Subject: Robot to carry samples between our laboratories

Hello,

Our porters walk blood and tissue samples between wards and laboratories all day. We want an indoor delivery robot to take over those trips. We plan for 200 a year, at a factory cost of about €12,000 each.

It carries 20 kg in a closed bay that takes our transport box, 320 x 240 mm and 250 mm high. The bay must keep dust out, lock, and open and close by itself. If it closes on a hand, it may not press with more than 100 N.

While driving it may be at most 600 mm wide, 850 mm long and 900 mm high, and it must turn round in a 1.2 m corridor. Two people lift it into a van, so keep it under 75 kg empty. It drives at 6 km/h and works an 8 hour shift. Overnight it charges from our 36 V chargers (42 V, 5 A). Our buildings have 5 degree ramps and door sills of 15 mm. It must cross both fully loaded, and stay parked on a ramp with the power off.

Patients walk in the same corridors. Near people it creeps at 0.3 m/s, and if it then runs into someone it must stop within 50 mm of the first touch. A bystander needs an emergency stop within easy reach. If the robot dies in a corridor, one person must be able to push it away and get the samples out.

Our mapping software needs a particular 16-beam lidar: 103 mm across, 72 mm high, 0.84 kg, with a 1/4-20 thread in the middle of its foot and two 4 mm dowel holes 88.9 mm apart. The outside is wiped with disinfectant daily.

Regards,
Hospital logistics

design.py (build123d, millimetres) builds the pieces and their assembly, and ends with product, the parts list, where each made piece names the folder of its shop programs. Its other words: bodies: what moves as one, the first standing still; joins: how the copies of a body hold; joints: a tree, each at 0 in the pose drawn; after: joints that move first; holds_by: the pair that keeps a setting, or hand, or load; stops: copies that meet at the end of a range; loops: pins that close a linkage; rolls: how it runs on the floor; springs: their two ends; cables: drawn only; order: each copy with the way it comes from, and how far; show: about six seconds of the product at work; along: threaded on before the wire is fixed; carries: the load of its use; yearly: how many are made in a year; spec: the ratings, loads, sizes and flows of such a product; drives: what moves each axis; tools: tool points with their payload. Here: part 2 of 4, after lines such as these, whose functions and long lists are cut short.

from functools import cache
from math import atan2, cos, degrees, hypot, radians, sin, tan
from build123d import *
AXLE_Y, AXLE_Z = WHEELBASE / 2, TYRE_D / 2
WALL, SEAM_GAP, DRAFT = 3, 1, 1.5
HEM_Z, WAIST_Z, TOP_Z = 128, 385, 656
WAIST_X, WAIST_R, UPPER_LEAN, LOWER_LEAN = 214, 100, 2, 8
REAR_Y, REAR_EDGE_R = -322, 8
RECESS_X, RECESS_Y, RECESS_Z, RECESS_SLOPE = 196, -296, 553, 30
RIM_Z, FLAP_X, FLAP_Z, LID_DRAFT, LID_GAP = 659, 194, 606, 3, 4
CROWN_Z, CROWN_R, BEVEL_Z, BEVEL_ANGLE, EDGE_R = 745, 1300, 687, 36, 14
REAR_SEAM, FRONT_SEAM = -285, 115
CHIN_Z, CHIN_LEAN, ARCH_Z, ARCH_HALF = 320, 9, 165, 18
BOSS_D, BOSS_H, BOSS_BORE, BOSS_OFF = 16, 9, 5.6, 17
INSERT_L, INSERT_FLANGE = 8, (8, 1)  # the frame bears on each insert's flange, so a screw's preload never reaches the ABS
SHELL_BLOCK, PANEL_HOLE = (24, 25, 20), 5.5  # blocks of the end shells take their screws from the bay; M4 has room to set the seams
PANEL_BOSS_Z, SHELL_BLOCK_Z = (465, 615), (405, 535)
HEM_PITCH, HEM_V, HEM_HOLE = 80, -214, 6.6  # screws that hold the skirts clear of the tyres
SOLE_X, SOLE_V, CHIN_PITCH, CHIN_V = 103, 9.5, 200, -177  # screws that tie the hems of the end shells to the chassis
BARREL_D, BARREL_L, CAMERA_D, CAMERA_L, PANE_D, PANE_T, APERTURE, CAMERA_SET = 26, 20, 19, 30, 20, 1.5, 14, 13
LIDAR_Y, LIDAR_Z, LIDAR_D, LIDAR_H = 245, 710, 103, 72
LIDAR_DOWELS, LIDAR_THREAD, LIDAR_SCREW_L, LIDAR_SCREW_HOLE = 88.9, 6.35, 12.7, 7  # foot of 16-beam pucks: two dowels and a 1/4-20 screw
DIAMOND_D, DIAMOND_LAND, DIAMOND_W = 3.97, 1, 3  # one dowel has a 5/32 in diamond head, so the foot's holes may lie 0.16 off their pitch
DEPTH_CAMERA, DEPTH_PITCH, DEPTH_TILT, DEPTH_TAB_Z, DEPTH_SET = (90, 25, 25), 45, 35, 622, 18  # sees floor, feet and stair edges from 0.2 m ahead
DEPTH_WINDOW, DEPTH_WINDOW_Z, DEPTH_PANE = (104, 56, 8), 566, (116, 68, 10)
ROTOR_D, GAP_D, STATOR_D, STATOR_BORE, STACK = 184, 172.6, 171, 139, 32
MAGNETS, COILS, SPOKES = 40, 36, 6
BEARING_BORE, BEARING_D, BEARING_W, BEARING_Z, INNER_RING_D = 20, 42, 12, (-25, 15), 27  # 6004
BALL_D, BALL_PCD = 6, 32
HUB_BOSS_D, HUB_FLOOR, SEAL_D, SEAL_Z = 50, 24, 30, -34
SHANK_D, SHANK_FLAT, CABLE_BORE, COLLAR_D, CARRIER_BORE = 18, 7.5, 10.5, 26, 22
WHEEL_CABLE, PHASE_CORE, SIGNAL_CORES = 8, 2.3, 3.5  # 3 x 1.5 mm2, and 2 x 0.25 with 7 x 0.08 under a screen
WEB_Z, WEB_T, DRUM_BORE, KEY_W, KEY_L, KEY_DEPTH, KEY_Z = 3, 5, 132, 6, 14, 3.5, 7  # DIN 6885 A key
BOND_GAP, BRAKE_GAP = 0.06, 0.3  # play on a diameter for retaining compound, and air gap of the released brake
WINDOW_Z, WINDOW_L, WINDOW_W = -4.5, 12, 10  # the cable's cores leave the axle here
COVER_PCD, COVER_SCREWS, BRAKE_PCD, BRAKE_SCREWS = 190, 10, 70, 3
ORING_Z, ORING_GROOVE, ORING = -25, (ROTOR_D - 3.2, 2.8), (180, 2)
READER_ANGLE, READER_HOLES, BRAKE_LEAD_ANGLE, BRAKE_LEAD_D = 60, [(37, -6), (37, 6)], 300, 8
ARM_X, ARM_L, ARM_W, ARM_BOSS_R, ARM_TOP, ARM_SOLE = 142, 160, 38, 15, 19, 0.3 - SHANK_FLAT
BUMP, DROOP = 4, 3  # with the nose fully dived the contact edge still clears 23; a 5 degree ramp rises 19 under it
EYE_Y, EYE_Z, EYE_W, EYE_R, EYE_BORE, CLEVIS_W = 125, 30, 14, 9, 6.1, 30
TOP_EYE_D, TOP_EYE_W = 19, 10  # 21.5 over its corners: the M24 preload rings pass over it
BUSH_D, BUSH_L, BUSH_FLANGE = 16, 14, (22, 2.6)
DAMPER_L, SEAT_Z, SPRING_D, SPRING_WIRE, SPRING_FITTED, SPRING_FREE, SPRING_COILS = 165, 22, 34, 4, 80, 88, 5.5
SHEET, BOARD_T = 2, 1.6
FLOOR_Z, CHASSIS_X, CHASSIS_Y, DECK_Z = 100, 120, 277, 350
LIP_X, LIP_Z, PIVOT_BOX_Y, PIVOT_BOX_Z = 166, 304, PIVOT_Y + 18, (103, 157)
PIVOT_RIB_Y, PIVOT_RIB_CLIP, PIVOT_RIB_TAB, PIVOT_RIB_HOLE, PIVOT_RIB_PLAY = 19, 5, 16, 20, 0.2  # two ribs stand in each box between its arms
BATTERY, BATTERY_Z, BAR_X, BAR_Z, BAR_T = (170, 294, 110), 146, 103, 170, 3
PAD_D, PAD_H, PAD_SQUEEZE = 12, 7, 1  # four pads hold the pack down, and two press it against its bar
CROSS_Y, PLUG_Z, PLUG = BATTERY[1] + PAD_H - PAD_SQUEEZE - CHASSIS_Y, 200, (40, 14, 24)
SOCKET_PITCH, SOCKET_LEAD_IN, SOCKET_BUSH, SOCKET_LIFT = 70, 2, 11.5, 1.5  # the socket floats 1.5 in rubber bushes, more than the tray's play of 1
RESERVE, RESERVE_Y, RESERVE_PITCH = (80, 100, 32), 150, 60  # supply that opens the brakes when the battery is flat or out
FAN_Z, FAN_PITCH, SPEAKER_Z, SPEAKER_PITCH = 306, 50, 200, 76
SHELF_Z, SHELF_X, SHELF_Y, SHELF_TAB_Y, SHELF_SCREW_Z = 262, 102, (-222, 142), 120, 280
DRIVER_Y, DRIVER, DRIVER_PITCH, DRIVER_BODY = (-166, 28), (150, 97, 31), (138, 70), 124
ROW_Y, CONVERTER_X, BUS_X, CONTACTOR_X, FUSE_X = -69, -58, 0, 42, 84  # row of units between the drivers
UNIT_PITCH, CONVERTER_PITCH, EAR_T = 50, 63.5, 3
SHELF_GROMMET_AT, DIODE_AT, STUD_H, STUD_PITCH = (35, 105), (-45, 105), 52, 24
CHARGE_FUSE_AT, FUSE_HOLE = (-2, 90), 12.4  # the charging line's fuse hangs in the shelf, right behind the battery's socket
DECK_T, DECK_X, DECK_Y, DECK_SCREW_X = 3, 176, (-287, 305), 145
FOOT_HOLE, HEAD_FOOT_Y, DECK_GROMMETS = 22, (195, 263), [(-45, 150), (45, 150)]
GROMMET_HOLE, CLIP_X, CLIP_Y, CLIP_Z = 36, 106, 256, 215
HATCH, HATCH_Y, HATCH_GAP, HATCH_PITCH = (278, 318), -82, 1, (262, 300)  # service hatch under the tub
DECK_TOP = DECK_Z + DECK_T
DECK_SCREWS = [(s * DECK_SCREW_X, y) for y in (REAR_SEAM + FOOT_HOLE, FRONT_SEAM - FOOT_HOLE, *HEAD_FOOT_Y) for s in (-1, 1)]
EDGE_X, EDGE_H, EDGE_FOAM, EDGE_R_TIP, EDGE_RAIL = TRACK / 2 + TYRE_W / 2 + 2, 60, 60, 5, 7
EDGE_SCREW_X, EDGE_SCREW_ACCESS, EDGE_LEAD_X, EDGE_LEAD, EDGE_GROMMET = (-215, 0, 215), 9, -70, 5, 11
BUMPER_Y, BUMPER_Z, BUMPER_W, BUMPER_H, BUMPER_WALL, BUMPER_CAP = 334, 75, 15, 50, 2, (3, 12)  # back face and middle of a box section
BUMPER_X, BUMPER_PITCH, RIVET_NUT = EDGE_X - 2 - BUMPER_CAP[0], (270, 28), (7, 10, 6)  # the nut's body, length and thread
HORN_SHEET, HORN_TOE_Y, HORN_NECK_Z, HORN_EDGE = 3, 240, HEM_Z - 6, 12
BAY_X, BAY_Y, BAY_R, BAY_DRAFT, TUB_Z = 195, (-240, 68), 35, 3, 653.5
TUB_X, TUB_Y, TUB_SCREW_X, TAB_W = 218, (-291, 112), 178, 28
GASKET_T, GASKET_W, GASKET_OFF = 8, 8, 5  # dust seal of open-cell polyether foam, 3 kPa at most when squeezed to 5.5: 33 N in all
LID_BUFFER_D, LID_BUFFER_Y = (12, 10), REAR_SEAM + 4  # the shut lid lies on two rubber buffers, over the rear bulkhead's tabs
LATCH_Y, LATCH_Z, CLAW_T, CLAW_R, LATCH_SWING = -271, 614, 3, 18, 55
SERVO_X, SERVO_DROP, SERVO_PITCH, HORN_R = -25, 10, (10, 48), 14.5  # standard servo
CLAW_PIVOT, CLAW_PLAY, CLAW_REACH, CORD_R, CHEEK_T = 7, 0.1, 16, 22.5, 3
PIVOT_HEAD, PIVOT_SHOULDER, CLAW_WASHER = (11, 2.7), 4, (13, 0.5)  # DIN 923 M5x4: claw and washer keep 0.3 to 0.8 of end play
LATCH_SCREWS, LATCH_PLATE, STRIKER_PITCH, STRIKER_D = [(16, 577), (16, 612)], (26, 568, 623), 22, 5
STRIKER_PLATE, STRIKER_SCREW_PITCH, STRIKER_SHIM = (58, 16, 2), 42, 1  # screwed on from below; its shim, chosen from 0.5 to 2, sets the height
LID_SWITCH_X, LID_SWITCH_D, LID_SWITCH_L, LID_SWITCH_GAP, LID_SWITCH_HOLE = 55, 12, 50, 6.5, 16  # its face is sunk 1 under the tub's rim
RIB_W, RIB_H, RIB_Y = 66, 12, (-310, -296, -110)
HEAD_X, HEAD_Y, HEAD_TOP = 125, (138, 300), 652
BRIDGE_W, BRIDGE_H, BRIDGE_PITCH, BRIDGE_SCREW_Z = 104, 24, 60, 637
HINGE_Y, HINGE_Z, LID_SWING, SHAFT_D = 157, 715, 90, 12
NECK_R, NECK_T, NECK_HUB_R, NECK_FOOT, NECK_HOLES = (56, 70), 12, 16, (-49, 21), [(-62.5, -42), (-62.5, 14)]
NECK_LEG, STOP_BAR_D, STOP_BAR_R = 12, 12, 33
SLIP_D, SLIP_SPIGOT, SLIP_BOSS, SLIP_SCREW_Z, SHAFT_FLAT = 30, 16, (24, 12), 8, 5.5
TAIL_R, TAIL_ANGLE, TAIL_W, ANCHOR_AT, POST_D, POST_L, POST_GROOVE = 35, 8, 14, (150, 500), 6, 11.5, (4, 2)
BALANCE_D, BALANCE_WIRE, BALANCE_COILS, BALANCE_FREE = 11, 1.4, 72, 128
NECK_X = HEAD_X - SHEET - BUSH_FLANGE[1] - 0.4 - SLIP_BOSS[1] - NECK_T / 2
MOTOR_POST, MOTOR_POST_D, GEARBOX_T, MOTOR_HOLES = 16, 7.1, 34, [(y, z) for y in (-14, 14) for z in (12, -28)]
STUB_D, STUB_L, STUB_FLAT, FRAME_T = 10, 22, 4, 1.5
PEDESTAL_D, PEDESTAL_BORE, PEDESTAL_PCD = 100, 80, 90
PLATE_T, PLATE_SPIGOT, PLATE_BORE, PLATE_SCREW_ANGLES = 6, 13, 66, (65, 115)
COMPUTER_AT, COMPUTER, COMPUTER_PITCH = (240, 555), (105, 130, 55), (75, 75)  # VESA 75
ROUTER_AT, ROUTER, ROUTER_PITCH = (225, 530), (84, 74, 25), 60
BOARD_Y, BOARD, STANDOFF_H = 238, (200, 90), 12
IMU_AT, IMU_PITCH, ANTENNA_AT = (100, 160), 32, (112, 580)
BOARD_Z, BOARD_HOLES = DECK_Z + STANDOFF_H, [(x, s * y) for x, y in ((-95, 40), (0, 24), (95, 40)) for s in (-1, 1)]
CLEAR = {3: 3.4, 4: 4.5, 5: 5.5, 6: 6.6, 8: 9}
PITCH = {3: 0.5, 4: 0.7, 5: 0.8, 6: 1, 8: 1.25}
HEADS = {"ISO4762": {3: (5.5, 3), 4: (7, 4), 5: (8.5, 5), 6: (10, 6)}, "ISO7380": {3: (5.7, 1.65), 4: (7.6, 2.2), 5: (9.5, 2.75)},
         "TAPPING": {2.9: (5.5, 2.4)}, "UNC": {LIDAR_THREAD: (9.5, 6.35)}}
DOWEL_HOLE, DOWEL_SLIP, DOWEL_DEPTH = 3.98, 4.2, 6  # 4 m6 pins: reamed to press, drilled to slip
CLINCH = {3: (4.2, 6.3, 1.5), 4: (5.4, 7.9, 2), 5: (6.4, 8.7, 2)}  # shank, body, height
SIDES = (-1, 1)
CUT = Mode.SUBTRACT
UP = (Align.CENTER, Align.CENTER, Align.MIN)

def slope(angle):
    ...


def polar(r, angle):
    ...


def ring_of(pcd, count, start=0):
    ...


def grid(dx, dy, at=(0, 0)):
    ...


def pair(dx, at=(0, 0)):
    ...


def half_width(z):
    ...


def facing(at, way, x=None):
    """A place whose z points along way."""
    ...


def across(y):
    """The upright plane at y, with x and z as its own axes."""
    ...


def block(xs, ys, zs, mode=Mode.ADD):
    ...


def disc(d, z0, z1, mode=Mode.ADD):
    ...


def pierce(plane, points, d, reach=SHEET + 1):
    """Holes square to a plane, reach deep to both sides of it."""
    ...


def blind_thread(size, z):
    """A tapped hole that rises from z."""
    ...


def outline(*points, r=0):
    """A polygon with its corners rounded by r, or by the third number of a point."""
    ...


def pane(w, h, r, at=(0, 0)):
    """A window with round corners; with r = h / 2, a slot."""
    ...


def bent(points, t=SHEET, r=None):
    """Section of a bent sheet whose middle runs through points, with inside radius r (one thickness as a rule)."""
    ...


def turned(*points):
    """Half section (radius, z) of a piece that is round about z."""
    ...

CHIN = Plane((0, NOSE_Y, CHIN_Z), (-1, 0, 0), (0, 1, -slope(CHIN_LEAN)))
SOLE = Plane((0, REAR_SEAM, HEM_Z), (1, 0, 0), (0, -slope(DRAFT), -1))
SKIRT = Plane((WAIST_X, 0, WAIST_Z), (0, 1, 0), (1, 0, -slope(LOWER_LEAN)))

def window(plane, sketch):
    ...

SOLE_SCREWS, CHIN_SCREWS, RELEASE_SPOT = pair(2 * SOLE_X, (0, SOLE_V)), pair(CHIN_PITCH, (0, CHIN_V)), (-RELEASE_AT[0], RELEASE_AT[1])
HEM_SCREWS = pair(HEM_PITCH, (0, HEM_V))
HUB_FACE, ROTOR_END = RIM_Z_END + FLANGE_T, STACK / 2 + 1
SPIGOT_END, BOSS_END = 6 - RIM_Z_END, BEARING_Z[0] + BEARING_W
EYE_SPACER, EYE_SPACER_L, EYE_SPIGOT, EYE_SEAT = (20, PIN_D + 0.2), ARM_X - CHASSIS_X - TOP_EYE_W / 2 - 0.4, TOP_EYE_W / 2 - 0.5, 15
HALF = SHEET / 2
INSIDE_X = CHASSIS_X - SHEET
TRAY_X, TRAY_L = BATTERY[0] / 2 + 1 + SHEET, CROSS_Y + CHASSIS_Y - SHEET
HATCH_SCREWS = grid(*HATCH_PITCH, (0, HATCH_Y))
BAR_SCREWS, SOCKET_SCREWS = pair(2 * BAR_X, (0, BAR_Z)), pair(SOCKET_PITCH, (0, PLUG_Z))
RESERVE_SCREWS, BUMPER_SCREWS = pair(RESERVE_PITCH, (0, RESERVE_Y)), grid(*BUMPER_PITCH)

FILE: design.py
def make_pivot_rib():
    """Keeps the pivot box square under the overhung wheel; its clipped corners drain the box, and its hole lightens it and lets the coat in."""
    web, low, high = LIP_X - SHEET, PIVOT_BOX_Z[0] + SHEET + PIVOT_RIB_PLAY, PIVOT_BOX_Z[1] - SHEET - PIVOT_RIB_PLAY
    with BuildPart() as rib:
        with BuildSketch() as sketch:
            with Locations(((CHASSIS_X + web) / 2, (low + high) / 2)):
                Rectangle(web - CHASSIS_X, high - low)
                chamfer(sketch.vertices(), PIVOT_RIB_CLIP)
                Circle(PIVOT_RIB_HOLE / 2, mode=CUT)
            with Locations((web + HALF, AXLE_Z)):
                Rectangle(SHEET, PIVOT_RIB_TAB)
        extrude(amount=SHEET)
    return rib.part


def make_hem_bracket():
    """Welded on the pivot box; its flange takes the side panel's hem."""
    foot, top, under = PIVOT_BOX_Z[1] + HALF, WAIST_Z + HEM_V + 14, (WALL + HALF) / cos(radians(LOWER_LEAN))
    with BuildPart() as bracket:
        extrude(Plane.XZ * bent([(ARM_X, foot), (half_width(foot) - under, foot), (half_width(top) - under, top)]), amount=HEM_PITCH / 2 + 12, both=True)
        pierce(SKIRT.offset(-WALL), HEM_SCREWS, CLINCH[5][0])
    return bracket.part


def make_tail_bracket():
    """Welded on the rear plate; the rear shell's sole is screwed to it from below."""
    back, tip = -CHASSIS_Y - HALF, REAR_SEAM - SOLE_V - 8.5
    sole = [(y, HEM_Z + WALL + HALF + (REAR_SEAM - y) * slope(DRAFT)) for y in (back, tip)]
    with BuildPart() as bracket:
        extrude(Plane.YZ * bent([(back, HEM_Z + 25), *sole]), amount=14, both=True)
        pierce(SOLE.offset(-WALL), [(0, SOLE_V)], CLINCH[5][0])
    return bracket.part


def make_right_horn():
    """Welded to the front plate and under the floor, in line with the side plate: its flange carries the bumper bar, its tab the hem of the nose."""
    half, fold = HORN_SHEET / 2, -WALL - 2 * HORN_SHEET
    web, front, (low, high) = CHASSIS_X - half, BUMPER_Y - 2 * HORN_SHEET, (BUMPER_Z + s * BUMPER_H / 2 for s in SIDES)
    tab = Plane(CHIN.from_local_coords((0, CHIN_V)), (1, 0, 0), CHIN.y_dir)
    neck, crest, heel = (tuple(CHIN.from_local_coords((0, v, w)))[1:] for v, w in
                         ((HORN_NECK_Z - CHIN_Z, fold), (CHIN_V + HORN_EDGE, fold), (CHIN_V + HORN_EDGE, fold - 8)))
    with BuildPart() as horn:
        with BuildSketch(Plane.YZ.offset(web)):
            add(outline((HORN_TOE_Y, FLOOR_Z), (HORN_TOE_Y, FLOOR_Z - 6, 3), (front - 8, low, 10), (front, low), (front, high), (front - 5, high, 4), (*neck, 8),
                        crest, heel, (CHASSIS_Y, heel[1]), (CHASSIS_Y, FLOOR_Z)))
            with Locations((CHASSIS_Y, FLOOR_Z)):
                Circle(HORN_SHEET, mode=CUT)
        extrude(amount=half, both=True)
        flange = bent([(web, front - 2), (web, BUMPER_Y - half), (BUMPER_PITCH[0] / 2 + HORN_EDGE, BUMPER_Y - half)], HORN_SHEET)
        extrude(Plane.XY.offset(BUMPER_Z) * flange, amount=BUMPER_H / 2, both=True)
        extrude(tab * bent([(web, fold - 2), (web, -WALL - half), (CHIN_PITCH / 2 - HORN_EDGE, -WALL - half)], HORN_SHEET), amount=HORN_EDGE, both=True)
        pierce(across(BUMPER_Y - half), [(x, BUMPER_Z + z) for x, z in BUMPER_SCREWS], CLEAR[5])
        pierce(CHIN.offset(-WALL - half), CHIN_SCREWS, CLINCH[5][0])
    return horn.part


def make_left_horn():
    with BuildPart() as horn:
        add(make_right_horn())
        mirror(about=Plane.YZ, mode=Mode.REPLACE)
    return horn.part


def make_bumper_bar():
    """Box section that backs the contact edge; y = 0 is its back face, through which a driver reaches the edge's screws."""
    back, front, screws = across(BUMPER_WALL / 2), across(BUMPER_W - BUMPER_WALL / 2), [(x, 0) for x in EDGE_SCREW_X]
    with BuildPart() as bar:
        with BuildSketch(Plane.YZ), Locations((BUMPER_W / 2, 0)):
            Rectangle(BUMPER_W, BUMPER_H)
            Rectangle(BUMPER_W - 2 * BUMPER_WALL, BUMPER_H - 2 * BUMPER_WALL, mode=CUT)
        extrude(amount=BUMPER_X, both=True)
        pierce(back, BUMPER_SCREWS, RIVET_NUT[0])
        pierce(back, screws, EDGE_SCREW_ACCESS)
        pierce(front, screws, CLEAR[4])
        pierce(back, [(EDGE_LEAD_X, 0)], EDGE_GROMMET, BUMPER_W)
    return bar.part


def make_cross_plate():
    """Stiffens the chassis between the pivots and stops the battery."""
    with BuildPart() as plate:
        with BuildSketch():
            low, high, clip = FLOOR_Z + SHEET, SHELF_Z, 25
            add(outline((clip - INSIDE_X, low), (INSIDE_X - clip, low), (INSIDE_X, low + clip), (INSIDE_X, high), (-INSIDE_X, high), (-INSIDE_X, low + clip)))
            add(pane(PLUG[0] + 6, PLUG[1] + 6, 3, (0, PLUG_Z)), mode=CUT)
            for z in (AXLE_Z - 4, high - 26):
                add(pane(140, 24, 24, (0, z)), mode=CUT)
            with Locations(*SOCKET_SCREWS):
                Circle(CLINCH[4][0] / 2, mode=CUT)
        extrude(amount=SHEET)
    return plate.part


def make_battery_tray():
    side, floor = TRAY_X - HALF, BATTERY_Z - HALF
    with BuildPart() as tray:
        extrude(across(CROSS_Y) * bent([(-side, floor + 25), (-side, floor), (side, floor), (side, floor + 25)]), amount=TRAY_L, dir=(0, -1, 0))
        extrude(Plane.XY.offset(floor) * pane(130, 250, 15, (0, CROSS_Y - TRAY_L / 2)), amount=SHEET, both=True, mode=CUT)
    return tray.part


def make_battery_bar():
    with BuildPart() as bar:
        extrude(pane(2 * BAR_X + 22, 24, 4), amount=BAR_T)
        with Locations(*pair(2 * BAR_X)):
            Hole(CLEAR[5] / 2)
    return bar.part


DRIVER_SCREWS = [p for y in DRIVER_Y for p in grid(*DRIVER_PITCH, (0, y))]
UNIT_SCREWS = [(x, ROW_Y + s * pitch / 2) for s in SIDES
               for x, pitch in ((CONVERTER_X, CONVERTER_PITCH), (BUS_X, UNIT_PITCH), (CONTACTOR_X, UNIT_PITCH), (FUSE_X, UNIT_PITCH))] + pair(
    UNIT_PITCH, DIODE_AT)


def make_shelf():
    """Carries the power electrics and spreads the drivers' heat."""
    floor, wall = SHELF_Z + HALF, INSIDE_X - HALF
    with BuildPart() as shelf:
        extrude(Plane.XY.offset(SHELF_Z) * pane(2 * SHELF_X, SHELF_Y[1] - SHELF_Y[0], 5, (0, sum(SHELF_Y) / 2)), amount=SHEET)
        for side in SIDES:
            extrude(across(side * SHELF_TAB_Y) * bent([(-wall, floor + 28), (-wall, floor), (wall, floor), (wall, floor + 28)]), amount=18, both=True)
        pierce(Plane.YZ, pair(2 * SHELF_TAB_Y, (0, SHELF_SCREW_Z)), CLINCH[4][0], CHASSIS_X)
        pierce(Plane.XY.offset(floor), DRIVER_SCREWS + UNIT_SCREWS, CLINCH[4][0])
        pierce(Plane.XY.offset(floor), [SHELF_GROMMET_AT], GROMMET_HOLE)
        pierce(Plane.XY.offset(floor), [CHARGE_FUSE_AT], FUSE_HOLE)
    return shelf.part


BOARD_POSTS, IMU_SCREWS = [(x, BOARD_Y + y) for x, y in BOARD_HOLES], [(IMU_AT[0], IMU_AT[1] + s * IMU_PITCH / 2) for s in SIDES]


def make_deck():
    with BuildPart() as deck:
        with BuildSketch():
            right = [(DECK_X, DECK_Y[0]), (DECK_X, DECK_Y[1] - 45), (DECK_X - 26, DECK_Y[1])]
            add(outline(*right, *[(-x, y) for x, y in right[::-1]], r=5))
            for points, d in ((DECK_SCREWS, CLEAR[5]), (DECK_GROMMETS, GROMMET_HOLE), (BOARD_POSTS, CLINCH[3][0]), (IMU_SCREWS, CLINCH[4][0])):
                with Locations(*points):
                    Circle(d / 2, mode=CUT)
            add(pane(HATCH[0] + 2 * HATCH_GAP, HATCH[1] + 2 * HATCH_GAP, 5 + HATCH_GAP, (0, HATCH_Y)), mode=CUT)
        extrude(amount=DECK_T)
    return deck.part


def make_hatch():
    """Lies flush in the deck, on the side plates' flanges, and carries the tub; drivers, contactor, main fuse and converter come out through its opening."""
    with BuildPart() as hatch:
        extrude(pane(*HATCH, 5, (0, HATCH_Y)), amount=DECK_T)
        with Locations(*HATCH_SCREWS):
            Hole(CLEAR[4] / 2)
        with Locations((0, HATCH_Y + HATCH[1] / 2 - 16)):
            Hole(10)  # finger hole
    return hatch.part


TAB_DEPTH, BULKHEAD_WINDOW = WALL + BOSS_H + INSERT_FLANGE[1], (220, 175, 30, (0, 478))  # a hand reaches the end shells' plugs through it
BLOCK_DEPTH, SWITCH_TAB_Z = WALL + (HALF + INSERT_FLANGE[1]) * slope(DRAFT) + SHELL_BLOCK[0] / 2, TUB_Z - 25


def wall_at(side, z):
    """Where a bulkhead at y = 0 would meet the show face: x points outward, z up the wall."""
    return Plane((side * half_width(z), 0, z), (side * cos(radians(UPPER_LEAN)), 0, -sin(radians(UPPER_LEAN))),
                 (side * sin(radians(UPPER_LEAN)), 0, cos(radians(UPPER_LEAN))))


def boss_seat(side, z, depth):
    """On the axis of a side panel's boss, depth under the show face, with z pointing inward."""
    wall = wall_at(side, z)
    return facing(wall.origin + Vector(0, BOSS_OFF, 0) - wall.x_dir * depth, -wall.x_dir)


def block_seat(side, z):
    """Where the insert of an end shell's block lies on the back of a bulkhead, with z pointing into the bay."""
    wall = wall_at(side, z)
    return facing(wall.origin - Vector(0, HALF, 0) - wall.x_dir * BLOCK_DEPTH, (0, 1, 0), wall.x_dir)


def make_bulkhead():
    """Frame at each end of the bay, which lies toward +y; its tabs take the side panels, the tub and the lid's switch, its ears an end shell."""
    seat = TUB_Z - WALL
    low, high, edge = DECK_TOP + 6, seat - 6, TAB_DEPTH + 7
    with BuildPart() as bulkhead:
        with BuildSketch(Plane.XZ):
            right = [(half_width(WAIST_Z) - edge, low, 2), (half_width(WAIST_Z) - edge, WAIST_Z), (half_width(high) - edge, high, 2),
                     (TUB_SCREW_X - 22, high, 3), (TUB_SCREW_X - 34, high - 21, 5)]
            add(outline(*right, *[(-p[0], *p[1:]) for p in right[::-1]]))
            add(pane(*BULKHEAD_WINDOW), mode=CUT)
            with Locations(*LATCH_SCREWS):
                Circle(CLINCH[4][0] / 2, mode=CUT)
        extrude(amount=HALF, both=True)
        extrude(Plane.YZ * bent([(0, low + 5), (0, DECK_TOP + HALF), (FOOT_HOLE + 10, DECK_TOP + HALF)]), amount=DECK_SCREW_X + 25, both=True)
        pierce(Plane.XY.offset(DECK_TOP), pair(2 * DECK_SCREW_X, (0, FOOT_HOLE)), CLEAR[5])
        for side in SIDES:
            extrude(Plane.YZ.offset(side * TUB_SCREW_X) * bent([(0, high - 5), (0, seat - HALF), (BOSS_OFF + 10, seat - HALF)]), amount=TAB_W / 2, both=True)
            pierce(Plane.XY.offset(seat), [(side * TUB_SCREW_X, BOSS_OFF)], CLINCH[4][0])
            for z in PANEL_BOSS_Z:
                tab = bent([(-edge - 5, 0), (-TAB_DEPTH - HALF, 0), (-TAB_DEPTH - HALF, side * (BOSS_OFF + 9))])
                extrude(wall_at(side, z) * tab, amount=TAB_W / 2, both=True)
                pierce(Plane(boss_seat(side, z, TAB_DEPTH)), [(0, 0)], PANEL_HOLE)
            for z in SHELL_BLOCK_Z:
                ear = Plane(block_seat(side, z))
                extrude(ear * pane(40, TAB_W, 4, (-10, 0)), amount=SHEET)
                pierce(ear, [(0, 0)], PANEL_HOLE)
        tab = bent([(0, SWITCH_TAB_Z - 10), (0, SWITCH_TAB_Z), (BOSS_OFF + LID_SWITCH_D, SWITCH_TAB_Z)])
        extrude(Plane.YZ.offset(LID_SWITCH_X) * tab, amount=TAB_W / 2, both=True)
        pierce(Plane.XY.offset(SWITCH_TAB_Z), [(LID_SWITCH_X, BOSS_OFF)], LID_SWITCH_D + 0.4)
    return bulkhead.part


COMPUTER_SCREWS, ROUTER_SCREWS = grid(*COMPUTER_PITCH, COMPUTER_AT), pair(ROUTER_PITCH, ROUTER_AT)
MOTOR_SCREWS = [(HINGE_Y + y, HINGE_Z + z) for y, z in MOTOR_HOLES]
PEDESTAL_SCREWS, BRIDGE_SCREWS = ring_of(PEDESTAL_PCD, 4, 45), pair(BRIDGE_PITCH, (LIDAR_Y, BRIDGE_SCREW_Z))
STOP_BAR_AT = (HINGE_Y - STOP_BAR_R, HINGE_Z + STOP_BAR_D / 2)
DEPTH_TAB = Plane((0, HEAD_Y[1] - HALF, DEPTH_TAB_Z), (-1, 0, 0), (0, 1, -slope(DEPTH_TILT)))
DEPTH_SCREWS = pair(DEPTH_PITCH, (0, -DEPTH_SET))


def make_head_frame():
    """Channel in the nose: its cheeks carry the lid shaft, the computers and the lidar's bridge, a tab of its web the depth camera."""
    cheek_x, web_y, low, high = HEAD_X - HALF, HEAD_Y[1] - HALF, DECK_TOP + 6, HEAD_TOP - 6
    left, right, lug = Plane.YZ.offset(-cheek_x), Plane.YZ.offset(cheek_x), STOP_BAR_AT[0] - 9
    ear = outline((HEAD_Y[0], high - 5), (HINGE_Y + 50, high - 5), (HINGE_Y + 50, high), (HINGE_Y + 21, HINGE_Z - 25, 10), (HINGE_Y + 21, HINGE_Z + 19, 5),
                  (lug, HINGE_Z + 19, 8), (lug, HINGE_Z - 8, 8), (HEAD_Y[0], HINGE_Z - 45, 10))
    with BuildPart() as frame:
        extrude(Plane.XY.offset(low) * bent([(-cheek_x, HEAD_Y[0]), (-cheek_x, web_y), (cheek_x, web_y), (cheek_x, HEAD_Y[0])]), amount=high - low,
                dir=(0, 0, 1))
        for side, plane in zip(SIDES, (left, right)):
            extrude(plane * ear, amount=HALF, both=True)
            foot = bent([(side * cheek_x, low + 5), (side * cheek_x, DECK_TOP + HALF), (side * (DECK_SCREW_X + 11), DECK_TOP + HALF)])
            extrude(across(sum(HEAD_FOOT_Y) / 2) * foot, amount=(HEAD_FOOT_Y[1] - HEAD_FOOT_Y[0]) / 2 + 16, both=True)
            pierce(Plane.XY.offset(DECK_TOP), [(side * DECK_SCREW_X, y) for y in HEAD_FOOT_Y], CLEAR[5])
            pierce(plane, [(HINGE_Y, HINGE_Z)], BUSH_D)
            pierce(plane, [STOP_BAR_AT], CLEAR[5])
            pierce(plane, BRIDGE_SCREWS, CLEAR[4])
            pierce(plane, [ANCHOR_AT], CLINCH[4][0])
            extrude(plane * pane(90, 70, 15, (220, 425)), amount=SHEET, both=True, mode=CUT)
        extrude(across(web_y) * pane(180, 243, 20, (0, 506.5)), amount=SHEET, both=True, mode=CUT)
        tip = DEPTH_TAB.from_local_coords((0, -DEPTH_SET - 10))
        extrude(Plane.YZ * bent([(web_y, high - 5), (web_y, DEPTH_TAB_Z), (tip.Y, tip.Z)]), amount=DEPTH_PITCH / 2 + 10, both=True)
        pierce(DEPTH_TAB, DEPTH_SCREWS, CLEAR[3])
        pierce(left, COMPUTER_SCREWS, CLEAR[4])
        pierce(right, ROUTER_SCREWS, CLEAR[4])
        pierce(right, MOTOR_SCREWS, MOTOR_POST_D)
    return frame.part


def make_lidar_bridge():
    """Tray between the head frame's cheeks, open side down; z = 0 is its top."""
    end, rim = HEAD_X - SHEET - HALF, BRIDGE_W / 2 - HALF
    with BuildPart() as bridge:
        for plane, half, reach in ((Plane.XZ, end, rim - 7), (Plane.YZ, rim, end - 7)):
            extrude(plane * bent([(-half, -BRIDGE_H), (-half, -HALF), (half, -HALF), (half, -BRIDGE_H)]), amount=reach, both=True)
        pierce(Plane.YZ, pair(BRIDGE_PITCH, (0, BRIDGE_SCREW_Z - HEAD_TOP)), CLINCH[4][0], HEAD_X)
        pierce(Plane.XY, PEDESTAL_SCREWS, CLEAR[4])
    return bridge.part


STOP_BAR_END, STOP_BAR_THREAD = HEAD_X - SHEET, (13, 16)  # depth of thread and of drill


def make_stop_bar():
    """Ties the head frame's ears; the swan necks meet it before the open lid can reach the lidar."""
    with BuildPart() as bar:
        disc(STOP_BAR_D, -STOP_BAR_END, STOP_BAR_END)
        for side in SIDES:
            with Locations(facing((0, 0, side * STOP_BAR_END), (0, 0, -side))):
                for d, depth in zip((5, 5 - PITCH[5]), STOP_BAR_THREAD):
                    disc(d, 0, depth, CUT)
    return bar.part


PEDESTAL_H, DOWEL_L = LIDAR_Z - PLATE_T - HEAD_TOP, 16


def plate_screws(r, top):
    """Places of the lidar plate's screws at radius r, under the pedestal's top; z points outward."""
    return [facing((*polar(r, angle), top - PLATE_SPIGOT / 2), (*polar(1, angle), 0)) for angle in PLATE_SCREW_ANGLES]


def make_pedestal():
    """Screwed to the bridge on the bench; the nose slides over it, and its front then stands out of the brow."""
    rim, bore = PEDESTAL_D / 2, PEDESTAL_BORE / 2
    with BuildPart() as pedestal:
        revolve(turned((bore, 0.5), (bore + 0.5, 0), (rim - 0.5, 0), (rim, 0.5), (rim, PEDESTAL_H - 0.5), (rim - 0.5, PEDESTAL_H), (bore + 0.8, PEDESTAL_H),
                       (bore, PEDESTAL_H - 0.8)))
        with Locations(*PEDESTAL_SCREWS):
            blind_thread(4, 0)
        pierce(Plane.XY.offset(PEDESTAL_H), pair(LIDAR_DOWELS), DOWEL_SLIP, DOWEL_DEPTH + 1)
        for place in plate_screws(rim, PEDESTAL_H):
            pierce(Plane(place), [(0, 0)], CLEAR[4], rim - bore + 1)
    return pedestal.part


def make_lidar_plate():
    """Screwed under the lidar on the bench; its spigot and dowels then drop into the pedestal. z = 0 is its shoulder."""
    rim, spigot, bore = PEDESTAL_D / 2, PEDESTAL_BORE / 2 - 0.06, PLATE_BORE / 2
    with BuildPart() as plate:
        revolve(turned((bore, -PLATE_SPIGOT), (spigot - 0.8, -PLATE_SPIGOT), (spigot, 0.8 - PLATE_SPIGOT), (spigot, 0), (rim, 0), (rim, PLATE_T - 0.5),
                       (rim - 0.5, PLATE_T), (LIDAR_SCREW_HOLE / 2, PLATE_T), (LIDAR_SCREW_HOLE / 2, 0), (bore, 0)))
        pierce(Plane.XY.offset(PLATE_T), pair(LIDAR_DOWELS), DOWEL_HOLE, PLATE_T)
        for place in plate_screws(spigot, 0):
            pierce(Plane(place), [(0, 0)], 4, spigot - bore + 1)
    return plate.part


# ---------------------------------------------------------------- bay, lid drive and latch

BAY_L, BAY_MIDDLE = BAY_Y[1] - BAY_Y[0], (0, sum(BAY_Y) / 2)
TUB_SCREWS = [(s * TUB_SCREW_X, y) for y in (REAR_SEAM + BOSS_OFF, FRONT_SEAM - BOSS_OFF) for s in SIDES]
NECK_FACE, LID_SWITCH_AT = HINGE_Y - NECK_R[1], (LID_SWITCH_X, REAR_SEAM + BOSS_OFF)
TUB_NOTCHES = [(24, 60, 6, (s * NECK_X, NECK_FACE + 28)) for s in SIDES] + [(STRIKER_PLATE[0] + 14, 60, 6, (0, LATCH_Y - 18))]


@cache
def tub_form(outset):
    """All that lies over the tub's inside face, or over that face moved out by its wall."""
    top, floor = TUB_Z - outset, DECK_TOP + WALL - outset
    grow = outset / cos(radians(BAY_DRAFT)) - outset * slope(BAY_DRAFT)
    with BuildPart() as form:
        extrude(Plane.XY.offset(top) * pane(2 * (BAY_X + grow), BAY_L + 2 * grow, BAY_R + grow, BAY_MIDDLE), amount=floor - top, taper=BAY_DRAFT)
        fillet(form.faces().sort_by(Axis.Z)[0].edges(), 12 + outset)
        block((-TUB_X - 15, TUB_X + 15), (TUB_Y[0] - 15, TUB_Y[1] + 15), (top, TUB_Z + 20))
        fillet(form.faces().filter_by(Plane.XY).sort_by(Axis.Z)[1].inner_wires()[0].edges(), 5 - outset)
    return form.part


def make_tub():
    with BuildPart() as tub:
        add(tub_form(WALL))
        block((-TUB_X, TUB_X), TUB_Y, (0, TUB_Z + 10), Mode.INTERSECT)
        add(tub_form(0), mode=CUT)
        for notch in TUB_NOTCHES:
            window(Plane.XY.offset(TUB_Z), pane(*notch))
        pierce(Plane.XY.offset(TUB_Z), TUB_SCREWS, CLEAR[4], WALL + 1)
        pierce(Plane.XY.offset(TUB_Z), [LID_SWITCH_AT], LID_SWITCH_HOLE, WALL + 1)
    return tub.part


def make_gasket():
    with BuildPart() as gasket:
        with BuildSketch():
            for grow, mode in ((GASKET_OFF + GASKET_W, Mode.ADD), (GASKET_OFF, CUT)):
                RectangleRounded(2 * (BAY_X + grow), BAY_L + 2 * grow, BAY_R + grow, mode=mode)
        extrude(amount=GASKET_T)
    return gasket.part


NECK_SCREWS, FIN_X = [(HINGE_Y + y, HINGE_Z + z) for y, z in NECK_HOLES], NECK_X - NECK_T / 2 - FRAME_T
STRIKER_SCREWS = pair(STRIKER_SCREW_PITCH, (0, LATCH_Y))


def make_lid_frame():
    """Inner skin of the lid: it lands on gasket and buffers, the hood is bonded to its flanges, and its fins take the swan necks."""
    half = FRAME_T / 2
    middle, inner = RIM_Z + half, WALL + 0.2 + half
    side_x, flap_y, front_y, roof = half_width(TOP_Z) - inner, REAR_Y + inner, NECK_FACE - half, CROWN_Z - WALL - 0.4 - half
    with BuildPart() as frame:
        extrude(Plane.XY.offset(RIM_Z) * pane(2 * side_x - 10, front_y - RECESS_Y - 5, 5, (0, (front_y + RECESS_Y - 5) / 2)), amount=FRAME_T)
        extrude(Plane.YZ * bent([(flap_y - 24 * slope(LID_DRAFT), middle - 24), (flap_y, middle), (0, middle)], FRAME_T), amount=FLAP_X - 6, both=True)
        extrude(Plane.YZ * bent([(0, middle), (front_y, middle), (front_y, roof), (front_y + 20, roof)], FRAME_T), amount=FIN_X - 4, both=True)
        fins = [(-FIN_X - half, NECK_FACE + 15), (-FIN_X - half, front_y), (FIN_X + half, front_y), (FIN_X + half, NECK_FACE + 15)]
        extrude(Plane.XY.offset(HINGE_Z + NECK_FOOT[0] - 1) * bent(fins, FRAME_T), amount=NECK_FOOT[1] - NECK_FOOT[0] + 2, dir=(0, 0, 1))
        lip = (side_x - 11 * slope(LID_DRAFT), middle + 11)
        extrude(across(-75) * bent([(-lip[0], lip[1]), (-side_x, middle), (side_x, middle), lip], FRAME_T), amount=140, both=True)
        pierce(Plane.YZ, NECK_SCREWS, CLINCH[4][0], NECK_X)
        pierce(Plane.XY.offset(middle), STRIKER_SCREWS, CLEAR[4])
    return frame.part


def make_lid_rib():
    """Channel bonded inside the lid: it holds the striker's nuts captive, and spreads their pull."""
    side = RIB_W / 2 - HALF
    with BuildPart() as rib:
        extrude(across(RIB_Y[1]) * bent([(-side, RIB_H), (-side, HALF), (side, HALF), (side, RIB_H)]), amount=RIB_Y[2] - RIB_Y[1], dir=(0, 1, 0))
        extrude(pane(RIB_W - 10, 2 * (RIB_Y[1] - RIB_Y[0]), 4, (0, RIB_Y[1])), amount=SHEET)
        pierce(Plane.XY, STRIKER_SCREWS, CLINCH[4][0])
    return rib.part

def striker_foot(hole):
    with BuildSketch() as sketch:
        RectangleRounded(*STRIKER_PLATE[:2], 3)
        with Locations(*pair(STRIKER_SCREW_PITCH)):
            Circle(hole / 2, mode=CUT)
    return sketch.sketch


def make_striker_shim():
    with BuildPart() as shim:
        extrude(striker_foot(CLEAR[4]), amount=STRIKER_SHIM)
    return shim.part


TAIL_AT = polar(TAIL_R, TAIL_ANGLE)


def neck_profile():
    """Side view of a swan neck, which swings round the edge of the nose; its tail takes the balance spring."""
    (inner, outer), (low, high) = NECK_R, NECK_FOOT
    with BuildSketch() as sketch:
        Circle(outer)
        Circle(inner, mode=CUT)
        add(outline((NECK_LEG, -90), (NECK_LEG, 0), (-90, 0), (-90, -90)), mode=Mode.INTERSECT)
        add(outline((-outer, low, 3), (-40, low), (-inner - 4, -20), (-inner - 4, 0), (-inner, 0), (-inner, high, 3), (-outer, high, 3)))
        add(outline((0, 0), (0, -inner - 5), (NECK_LEG, -inner - 5), (NECK_LEG, 0)))
        Circle(NECK_HUB_R)
        with PolarLocations(TAIL_R / 2, 1, TAIL_ANGLE):
            SlotCenterToCenter(TAIL_R, TAIL_W)
        for y in (-inner, -NECK_HUB_R):
            fillet(sketch.vertices().sort_by_distance((0, y, 0))[0], 5.5)
    return sketch.sketch


def make_swan_neck():
    with BuildPart() as neck:
        extrude(Plane.YZ * neck_profile(), amount=NECK_T / 2, both=True)
        for side in SIDES:
            with Locations(facing((side * NECK_T / 2, 0, 0), (side, 0, 0))):
                CounterSinkHole(SLIP_SPIGOT / 2, SLIP_SPIGOT / 2 + 0.5, NECK_T, 90)
        pierce(Plane.YZ, NECK_HOLES, CLEAR[4], NECK_T)
        pierce(Plane.YZ, [TAIL_AT], 4, NECK_T)
    return neck.part


BALANCE_X = (NECK_X + NECK_T / 2 + HEAD_X - SHEET) / 2
TAIL_POST = (HINGE_Y + TAIL_AT[0], HINGE_Z + TAIL_AT[1])
BALANCE_WAY = (Vector(0, *TAIL_POST) - Vector(0, *ANCHOR_AT)).normalized()
HOOK_R = (POST_GROOVE[0] + BALANCE_WIRE) / 2
BALANCE_FITTED = round((Vector(*TAIL_POST) - Vector(*ANCHOR_AT)).length + 2 * HOOK_R, 2)


def make_balance_spring():
    """Its hooks lie in the grooves of two posts."""
    with BuildPart() as spring:
        disc(BALANCE_D, 0, BALANCE_FITTED)
        Hole(BALANCE_D / 2 - BALANCE_WIRE)
        pierce(Plane.XZ, [(0, HOOK_R), (0, BALANCE_FITTED - HOOK_R)], POST_D, BALANCE_D)
    return spring.part


MOTOR_X = HEAD_X - SHEET + MOTOR_POST
SHAFT_END, SHAFT_GROUND, FLAT_Z, FLAT_L = MOTOR_X - 1, SHAFT_D - 0.06, NECK_X + NECK_T / 2 + SLIP_SCREW_Z, 8


def make_lid_shaft():
    """Along z; it slides by hand through bushes and slip hubs. The stub enters the gear motor, and two flats take the hubs' set screws."""
    r, stub, tip = SHAFT_GROUND / 2, STUB_D / 2 - 0.02, SHAFT_END + STUB_L
    with BuildPart() as shaft:
        revolve(turned((0, -SHAFT_END), (r - 0.5, -SHAFT_END), (r, 0.5 - SHAFT_END), (r, SHAFT_END - 0.5), (r - 0.5, SHAFT_END), (stub, SHAFT_END),
                       (stub, tip - 0.5), (stub - 0.5, tip), (0, tip)))
        block((STUB_FLAT - 0.02, STUB_D), (-STUB_D, STUB_D), (SHAFT_END + 1, tip), CUT)
        for side in SIDES:
            block((SHAFT_FLAT, SHAFT_D), (-SHAFT_D, SHAFT_D), (side * FLAT_Z - FLAT_L / 2, side * FLAT_Z + FLAT_L / 2), CUT)
    return shaft.part


SERVO_SCREWS = grid(*SERVO_PITCH, (LATCH_Y, LATCH_Z - SERVO_DROP))


def make_latch_bracket():
    """Carries the servo."""
    back, finger, middle, (edge, low, high) = REAR_SEAM + SHEET, SERVO_X + HALF, LATCH_Z - SERVO_DROP, LATCH_PLATE
    with BuildPart() as bracket:
        plate = outline((finger + 5, low, 2), (edge, low, 4), (edge, high, 4), (finger + 13, high, 3), (finger + 9, middle + 31, 1), (finger + 5, middle + 31))
        extrude(across(back) * plate, amount=HALF, both=True)
        for side in SIDES:
            extrude(Plane.XY.offset(middle + side * 25.75) * bent([(finger + 7, back), (finger, back), (finger, LATCH_Y + 11)]), amount=5.25, both=True)
        pierce(across(back), LATCH_SCREWS, CLEAR[4])
        pierce(Plane.YZ.offset(finger), SERVO_SCREWS, CLEAR[3])
    return bracket.part


CHEEK_X, CHEEK_Y = (PIVOT_SHOULDER + CLAW_WASHER[1]) / 2, REAR_SEAM + HALF + SHEET


def make_claw_bracket():
    """Carries the claw's pivot, so that a pull on the lid never reaches the servo."""
    (edge, low, high), cheek_x, back = LATCH_PLATE, CHEEK_X + CHEEK_T / 2, CHEEK_Y + CHEEK_T / 2
    with BuildPart() as bracket:
        extrude(Plane.XY.offset(low) * bent([(edge, back), (cheek_x, back), (cheek_x, LATCH_Y + 10)], CHEEK_T), amount=high - low, dir=(0, 0, 1))
        pierce(across(back), LATCH_SCREWS, CLEAR[4])
        pierce(Plane.YZ.offset(cheek_x), [(LATCH_Y, LATCH_Z)], 5, CHEEK_T)
    return bracket.part


def make_claw():
    """Its long hook draws the striker down by 4.5 mm as it closes; the lid's pull then runs through its pivot. The tail takes servo and release cord."""
    throat, mouth = STRIKER_D / 2 + 1, CLAW_R + STRIKER_D / 2 + 0.3
    with BuildPart() as claw:
        with BuildSketch():
            add(outline((throat, 0), (13, 0), (13, mouth + 8, 8), (-CLAW_REACH, mouth + 6, 2), (-CLAW_REACH, mouth, 2), (throat, mouth, 1.5)))
            Circle(9)
            add(pane(CORD_R + 10.5, 12, 12, (CORD_R / 2 - 0.75, 0)))
            Circle(CLAW_PIVOT / 2 + CLAW_PLAY, mode=CUT)
            add(pane(5, 3.3, 3.3, (HORN_R, 0)), mode=CUT)
            with Locations((CORD_R, 0)):
                Circle(1.5, mode=CUT)
        extrude(amount=CLAW_T)
    return claw.part


# ---------------------------------------------------------------- standard parts

def hexagon(flats, z0, z1, mode=Mode.ADD):
    with BuildSketch(Plane.XY.offset(z0), mode=Mode.PRIVATE) as sketch:
        RegularPolygon(flats / 2, 6, major_radius=False)
    extrude(sketch.sketch, amount=z1 - z0, mode=mode)


def tapped(points, d, depth):
    """Blind threads that rise from z = 0."""
    with Locations(*points):
        disc(d, 0, depth, CUT)


@cache
def make_screw(standard, d, length):
    head_d, head_h = HEADS[standard][d]
    with BuildPart() as screw:
        disc(d, -length, 0)
        disc(head_d, 0, head_h)
        crown = screw.faces().sort_by(Axis.Z)[-1].edges()
        chamfer(crown, 0.1 * d) if standard in ("ISO4762", "UNC") else fillet(crown, 0.8 * head_h)
        hexagon(0.62 * d, 0.45 * head_h, head_h, CUT)
    return screw.part


def make_shoulder_screw(head, shoulder, threaded):
    """Diameter and length of head, shoulder and thread."""
    with BuildPart() as screw:
        disc(head[0], 0, head[1])
        disc(shoulder[0], -shoulder[1], 0)
        disc(threaded[0], -shoulder[1] - threaded[1], 0)
        hexagon(3, 0.4 * head[1], head[1], CUT)
    return screw.part


def make_set_screw(d, length):
    with BuildPart() as screw:
        disc(d, -length, 0)
        hexagon(d / 2, -d / 2, 0, CUT)
    return screw.part


def make_nut(d, flats, high, collar=0):
    with BuildPart() as nut:
        hexagon(flats, 0, high)
        if collar:
            disc(flats - 0.7, high, high + collar)
        Hole(d / 2)
    return nut.part


def make_tube(bore, d, z0, z1):
    """Inserts, standoffs, bearing rings, seals and other plain rings."""
    with BuildPart() as ring:
        disc(d, z0, z1)
        Hole(bore / 2)
    return ring.part


def make_insert():
    """z = 0 is the top of its flange."""
    with BuildPart() as insert:
        disc(BOSS_BORE, -INSERT_L, 0)
        disc(INSERT_FLANGE[0], -INSERT_FLANGE[1], 0)
        Hole(2)
    return insert.part


def make_rivet_nut():
    """z = 0 is its flush head; the bulge that grips the wall from inside is left off"""
    d, length, threaded = RIVET_NUT
    with BuildPart() as nut:
        disc(d, -length, 0)
        disc(CLEAR[5], threaded - length, 0, CUT)
        Hole(2.5)
    return nut.part


def make_bumper_cap():
    head, plug = BUMPER_CAP
    with BuildPart() as cap:
        extrude(pane(BUMPER_H, BUMPER_W, 1.5), amount=head)
        fillet(cap.faces().sort_by(Axis.Z)[-1].edges(), 1)
        extrude(pane(BUMPER_H - 2 * BUMPER_WALL, BUMPER_W - 2 * BUMPER_WALL, 1), amount=-plug)
        chamfer(cap.faces().sort_by(Axis.Z)[0].edges(), 0.7)
    return cap.part


def make_lid_buffer():
    foot, tip = LID_BUFFER_D
    with BuildPart() as buffer:
        revolve(turned((0, 0), (foot / 2, 0), (tip / 2, TUB_Z - RIM_Z), (0, TUB_Z - RIM_Z)), Axis.Z)
    return buffer.part


def make_pin_round(d, length):
    with BuildPart() as pin:
        disc(d, 0, length)
        chamfer(pin.edges().filter_by(GeomType.CIRCLE), 0.3)
    return pin.part


def make_diamond_dowel():
    """Round where it sits in plate and pedestal; its head bears on two lands across y, and leaves x free."""
    shank, tip, land = DOWEL_DEPTH + PLATE_T, DIAMOND_D / 2, DIAMOND_LAND / 2
    with BuildPart() as pin:
        disc(DIAMOND_D, shank, DOWEL_L)
        chamfer(pin.edges().sort_by(Axis.Z)[-1], 0.3)
        with BuildSketch(Plane.XY.offset(shank)):
            Polygon((land, -tip), (2 * tip, -tip), (2 * tip, tip), (land, tip), (DIAMOND_W / 2, 0), align=None)
            mirror(about=Plane.YZ)
        extrude(amount=DOWEL_L - shank, mode=CUT)
        disc(4, 0, shank)
        chamfer(pin.edges().sort_by(Axis.Z)[0], 0.3)
    return pin.part


def make_clinch_nut(d):
    shank, body, high = CLINCH[d]
    with BuildPart() as nut:
        disc(shank, -0.9, 0)
        disc(body, 0, high)
        Hole(d / 2)
    return nut.part


def make_grommet(w, h, r, t, lip=3):
    """For a hole w x h in sheet from z = 0 to t."""
    with BuildPart() as grommet:
        for grow, z, high, mode in ((lip, -1.5, 1.5, Mode.ADD), (0, 0, t, Mode.ADD), (lip, t, 1.5, Mode.ADD), (-3, -1.5, t + 3, CUT)):
            with BuildSketch(Plane.XY.offset(z)):
                Circle(r + grow) if w == h else RectangleRounded(w + 2 * grow, h + 2 * grow, r + grow)
            extrude(amount=high, mode=mode)
    return grommet.part


def make_pad():
    with BuildPart() as pad, Locations((0, 0, -PAD_H)):
        Cone(PAD_D / 2 - 1, PAD_D / 2, PAD_H, align=UP)
    return pad.part


def make_bearing_ring(outer):
    """The balls are drawn as one band, with the outer ring."""
    with BuildPart() as ring:
        add(make_tube(INNER_RING_D + 0.1, BEARING_D, 0, BEARING_W) if outer else make_tube(BEARING_BORE, INNER_RING_D, 0, BEARING_W))
        with Locations((0, 0, BEARING_W / 2)):
            Torus(BALL_PCD / 2, BALL_D / 2) if outer else Torus(BALL_PCD / 2, BALL_D / 2 + 0.05, mode=CUT)
    return ring.part


def make_oring():
    with BuildPart() as ring:
        Torus(sum(ORING) / 2, ORING[1] / 2)
    return ring.part


def make_key():
    with BuildPart() as key:
        extrude(pane(KEY_L, KEY_W, KEY_W), amount=KEY_W)
    return key.part


# ---------------------------------------------------------------- bought units of the wheels

def make_stator():
    with BuildPart() as stator:
        disc(STATOR_D, -STACK / 2, STACK / 2)
        Hole(STATOR_BORE / 2)
        with PolarLocations(STATOR_D / 2, COILS, 180 / COILS):
            Box(6, 3, STACK, mode=CUT)
        coil = extrude(Plane.YZ.offset(STATOR_BORE / 2 + 4) * pane(10, STACK + 11, 4), amount=10, mode=Mode.PRIVATE)
        with PolarLocations(0, COILS):
            add(coil)
    return stator.part


def make_rotor():
    with BuildPart() as rotor:
        disc(ROTOR_D - BOND_GAP, -ROTOR_END, ROTOR_END)
        Hole(GAP_D / 2)
        with PolarLocations(GAP_D / 2, MAGNETS):
            Box(6, 2.5, 2 * ROTOR_END, mode=CUT)
    return rotor.part


ARMATURE_Z, BRAKE_RING = HUB_FLOOR - 5, (HUB_BOSS_D + 5, 88)


def make_brake(high):
    """Field body or armature of the parking brake, from its mounting face."""
    with BuildPart() as brake:
        add(make_tube(*BRAKE_RING, 0, high))
        tapped(ring_of(BRAKE_PCD, BRAKE_SCREWS), 3, min(high, 7))
    return brake.part


def make_encoder_head():
    with BuildPart() as head:
        block((HUB_BOSS_D / 2 + 4.8, 41), (-10, 10), (BOSS_END - 5, WEB_Z))
        with Locations(*READER_HOLES):
            Hole(CLEAR[3] / 2, depth=STACK)
    return head.part


HUB_PLUG_X, HUB_PLUG_Z = (-47, -30), WEB_Z - 11


def make_cable_bush():
    """Lines the axle's window, from the bore to the outside."""
    length = (COLLAR_D - CABLE_BORE) / 2 + 1
    with BuildPart() as bush:
        extrude(pane(WINDOW_L + 0.4, WINDOW_W + 0.4, WINDOW_W), amount=length)
        extrude(pane(WINDOW_L - 1.6, WINDOW_W - 1.6, WINDOW_W), amount=length, mode=CUT)
    return bush.part


def make_cable_seal():
    """Squeezed by a fifth between the cable and the axle's bore: it seals the motor and grips the cable."""
    with BuildPart() as seal:
        disc(CABLE_BORE + 0.6, 0, 10)
        disc(CABLE_BORE + 3, -1.2, 0)
        Hole(WHEEL_CABLE / 2)
    return seal.part


def make_cable_clip(cable_d):
    with BuildPart() as clip:
        extrude(pane(20, 20, 2), amount=2)
        block((-6, 6), (-4, 4), (0, INSIDE_X - CLIP_X + 6))
        pierce(Plane.XZ, [(0, INSIDE_X - CLIP_X)], cable_d, 5)
    return clip.part


def make_hub_plug():
    with BuildPart() as plug:
        block(HUB_PLUG_X, (-11, 11), (HUB_PLUG_Z, WEB_Z))
        chamfer(plug.edges().filter_by(Axis.Z), 1)
    return plug.part


def damper_span(swing):
    """From the upper eye to the lower one, outward and down."""
    y, z = polar(hypot(EYE_Y, EYE_Z), degrees(atan2(EYE_Z, EYE_Y)) + swing)
    return y - EYE_Y, EYE_Z + DAMPER_L - z


def damper_length(swing):
    return hypot(*damper_span(swing))


def damper_lean(swing):
    return degrees(atan2(*damper_span(swing)))


SQUEEZE, STRETCH = DAMPER_L - damper_length(BUMP), damper_length(-DROOP) - DAMPER_L
BUFFER_Z, PISTON_Z, RING_Z, RING_T = 50, 100, SEAT_Z + SPRING_FITTED, 6


def eye(d, bore, width, z):
    with Locations(facing((0, 0, z), (1, 0, 0))):
        Cylinder(d / 2, width)
        Cylinder(bore / 2, width, mode=CUT)


def make_damper_rod():
    with BuildPart() as rod:
        for d, z0, z1 in ((10, 0, SEAT_Z), (SPRING_D + 2, SEAT_Z - 4, SEAT_Z), (25, SEAT_Z, SEAT_Z + 3), (16, SEAT_Z, BUFFER_Z), (8, BUFFER_Z, PISTON_Z),
                          (18, PISTON_Z, PISTON_Z + 6)):
            disc(d, z0, z1)
        eye(16, EYE_BORE, EYE_W, 0)
    return rod.part


def make_damper_body():
    with BuildPart() as body:
        disc(24, BUFFER_Z + SQUEEZE, DAMPER_L - 18)
        disc(TOP_EYE_W - 0.5, DAMPER_L - 18, DAMPER_L)
        eye(TOP_EYE_D, EYE_SEAT, TOP_EYE_W, DAMPER_L)
        disc(8.1, BUFFER_Z, PISTON_Z, CUT)
        disc(18.1, PISTON_Z - STRETCH, PISTON_Z + 30, CUT)
    return body.part


def make_preload_ring():
    with BuildPart() as ring:
        add(make_tube(24, 38, 0, RING_T))
        with PolarLocations(19, 6):
            Cylinder(2.5, 20, mode=CUT)
    return ring.part


# ---------------------------------------------------------------- bought electrics

def case(length, width, high, holes=(), r=4):
    """A unit's box, standing on z = 0, with M4 threads in its foot."""
    extrude(pane(length, width, r), amount=high)
    if holes:
        tapped(holes, 4, 9)


def ears(length, width, holes, r=4):
    """The flange by which a unit is screwed down from above."""
    extrude(pane(length, width, r), amount=EAR_T)
    pierce(Plane.XY, holes, CLEAR[4], EAR_T)


def studs(points):
    with Locations(*points):
        disc(6, 10, STUD_H)


def make_battery():
    width, length, high = BATTERY
    with BuildPart() as pack:
        extrude(Plane.XZ * pane(width, high, 6, (0, high / 2)), amount=-length)
        chamfer(pack.faces().sort_by(Axis.Y)[-1].edges(), 3)
        block((-PLUG[0] / 2, PLUG[0] / 2), (length, length + PLUG[2]), (PLUG_Z - BATTERY_Z - PLUG[1] / 2, PLUG_Z - BATTERY_Z + PLUG[1] / 2))
        chamfer(pack.faces().sort_by(Axis.Y)[-1].edges(), 1.5)
        extrude(Plane.XY.offset(64) * outline((-55, 0), (-55, -26, 10), (55, -26, 10), (55, 0), (46, 0), (46, -18, 4), (-46, -18, 4), (-46, 0)), amount=14,
                dir=(0, 0, 1))
    return pack.part


SOCKET_FLANGE, SOCKET_H = 3, 24


def make_battery_socket():
    """Its funnel and the plug's chamfer gather 3.5 each way; the plug stops 2 short of its floor."""
    mouth = [size + 0.2 for size in PLUG[:2]]
    with BuildPart() as socket:
        extrude(pane(SOCKET_PITCH + 20, 26, 4), amount=SOCKET_FLANGE)
        extrude(pane(52, 24, 3), amount=SOCKET_H)
        with BuildSketch():
            Rectangle(*mouth)
        extrude(amount=PLUG[2] - PAD_H + PAD_SQUEEZE - SHEET - SOCKET_LIFT + 2, mode=CUT)
        chamfer(socket.faces().sort_by(Axis.Z)[0].inner_wires()[0].edges(), SOCKET_LEAD_IN)
        with Locations(*pair(SOCKET_PITCH)):
            Hole(SOCKET_BUSH / 2)
    return socket.part


DRIVER_STUD_Y = DRIVER[1] / 2 - 9


def make_driver():
    length, width, high = DRIVER
    with BuildPart() as driver:
        ears(length, width, grid(*DRIVER_PITCH), 2)
        case(DRIVER_BODY, width, high - 10, r=2)
        with Locations((0, 8, high - 10)), GridLocations(10, 0, 12, 1):
            Box(3, width - 26, 10, align=UP)
        studs(pair(STUD_PITCH, (0, -DRIVER_STUD_Y)))
        block((-56, -36), (-DRIVER_STUD_Y - 5, -DRIVER_STUD_Y + 5), (0, high))
    return driver.part


def make_contactor():
    with BuildPart() as contactor:
        ears(UNIT_PITCH + 14, 24, pair(UNIT_PITCH), 6)
        disc(41, 0, STUD_H - 10)
        studs(pair(STUD_PITCH))
    return contactor.part


def make_stud_block():
    """Fuse holder, diode or two-pole distribution block."""
    with BuildPart() as holder:
        ears(UNIT_PITCH + 14, 26, pair(UNIT_PITCH))
        case(STUD_PITCH + 16, 22, STUD_H - 12)
        studs(pair(STUD_PITCH))
    return holder.part


CONVERTER_STUD_Y, CONVERTER_H = -28, 24


def make_converter():
    with BuildPart() as converter:
        ears(74, 74, pair(CONVERTER_PITCH))
        case(52, 74, CONVERTER_H)
        with Locations((0, 3, CONVERTER_H)), GridLocations(8, 0, 6, 1):
            Box(2.5, 42, 8, align=UP)
        studs(pair(STUD_PITCH, (0, CONVERTER_STUD_Y)))
    return converter.part


FAN_T = 26.5


def make_fan():
    with BuildPart() as fan:
        case(60, 60, 25)
        Hole(28.5)
        disc(26, 0, 22)
        with PolarLocations(20, 7), Locations(Location((0, 0, 12), (35, 0, 0))):
            Box(15, 1.2, 16)
        with PolarLocations(20, 4, 45), Locations((0, 0, 1)):
            Box(19, 3, 2)
        for d in (14, 26, 38, 50):
            add(make_tube(d - 1.6, d + 1.6, 25, FAN_T))
        with PolarLocations(22, 4, 45), Locations((0, 0, 25.75)):
            Box(31, 1.6, 1.5)
        with GridLocations(FAN_PITCH, FAN_PITCH, 2, 2):
            disc(8, 25, FAN_T)
            Hole(CLEAR[4] / 2, depth=FAN_T)
    return fan.part


def make_speaker():
    with BuildPart() as speaker:
        case(SPEAKER_PITCH + 14, 66, 30, pair(SPEAKER_PITCH), 8)
        Cone(28, 10, 10, align=UP, mode=CUT)
    return speaker.part


def make_computer():
    length, width, high = COMPUTER
    with BuildPart() as computer:
        case(length, width, high - 14, grid(*COMPUTER_PITCH))
        with Locations((0, 0, high - 14)), GridLocations(9, 0, 11, 1):
            Box(2.5, width - 8, 14, align=UP)
    return computer.part


def make_router():
    with BuildPart() as router:
        case(*ROUTER, pair(ROUTER_PITCH))
    return router.part


def make_imu():
    with BuildPart() as imu:
        ears(IMU_PITCH + 12, 24, pair(IMU_PITCH))
        case(22, 24, 14, r=2)
    return imu.part


def make_reserve():
    with BuildPart() as reserve:
        case(*RESERVE, pair(RESERVE_PITCH))
    return reserve.part


def make_depth_camera():
    with BuildPart() as camera:
        case(*DEPTH_CAMERA, r=DEPTH_CAMERA[1])
        tapped(pair(DEPTH_PITCH), 3, 5)
    return camera.part


def make_depth_pane():
    with BuildPart() as glass:
        extrude(pane(*DEPTH_PANE), amount=PANE_T)
    return glass.part


def make_edge_rail():
    with BuildPart() as rail:
        extrude(pane(2 * BUMPER_X, BUMPER_H, 1), amount=EDGE_RAIL)
        tapped([(x, 0) for x in EDGE_SCREW_X], 4, EDGE_RAIL)
    return rail.part


def make_contact_edge():
    """Skinned foam on the rail, with two chains of contacts behind its face."""
    with BuildPart() as edge:
        block((-EDGE_X, EDGE_X), (-EDGE_H / 2, EDGE_H / 2), (EDGE_RAIL, EDGE_RAIL + EDGE_FOAM))
        fillet(edge.edges() - edge.faces().sort_by(Axis.Z)[0].edges(), EDGE_R_TIP)
    return edge.part


LID_SWITCH_CAP = 6


def make_lid_switch():
    """z = 0 is its sensing face."""
    with BuildPart() as switch:
        disc(LID_SWITCH_D, 5 - LID_SWITCH_L, -LID_SWITCH_CAP)
        disc(LID_SWITCH_D - 1.5, -LID_SWITCH_CAP, 0)
        disc(5, -LID_SWITCH_L, 0)
    return switch.part


SLIP_THREAD = 10


def make_slip_hub():
    """z = 0 is the face of its lining, on the swan neck."""
    with BuildPart() as hub:
        for d, z0, z1 in ((SLIP_D, 0, 4), (SLIP_BOSS[0], 4, SLIP_BOSS[1]), (SLIP_SPIGOT - 0.06, -NECK_T, 0), (SLIP_SPIGOT, -NECK_T - SLIP_THREAD, -NECK_T)):
            disc(d, z0, z1)
        Hole(SHAFT_D / 2)
        with Locations(facing((0, 0, SLIP_SCREW_Z), (1, 0, 0))):
            disc(4, 0, SLIP_D, CUT)
    return hub.part


def make_slip_nut():
    """The second lining with its pressure plate, the disc spring and the locking nut that sets the torque."""
    with BuildPart() as nut:
        disc(SLIP_D, 0, 2.5)
        disc(SLIP_D - 2, 2.5, 4)
        hexagon(22, 4, 9)
        Hole(SLIP_SPIGOT / 2)
    return nut.part


def make_spring_post():
    """z = 0 is its shoulder."""
    (d, wide), middle = POST_GROOVE, BALANCE_X - NECK_X - NECK_T / 2
    with BuildPart() as post:
        disc(d, -8, POST_L)
        disc(POST_D, 0, middle - wide / 2)
        disc(POST_D, middle + wide / 2, POST_L)
    return post.part


def make_antenna():
    with BuildPart() as antenna:
        case(80, 18, 2)
    return antenna.part


LIDAR_BAND = (20, 60)
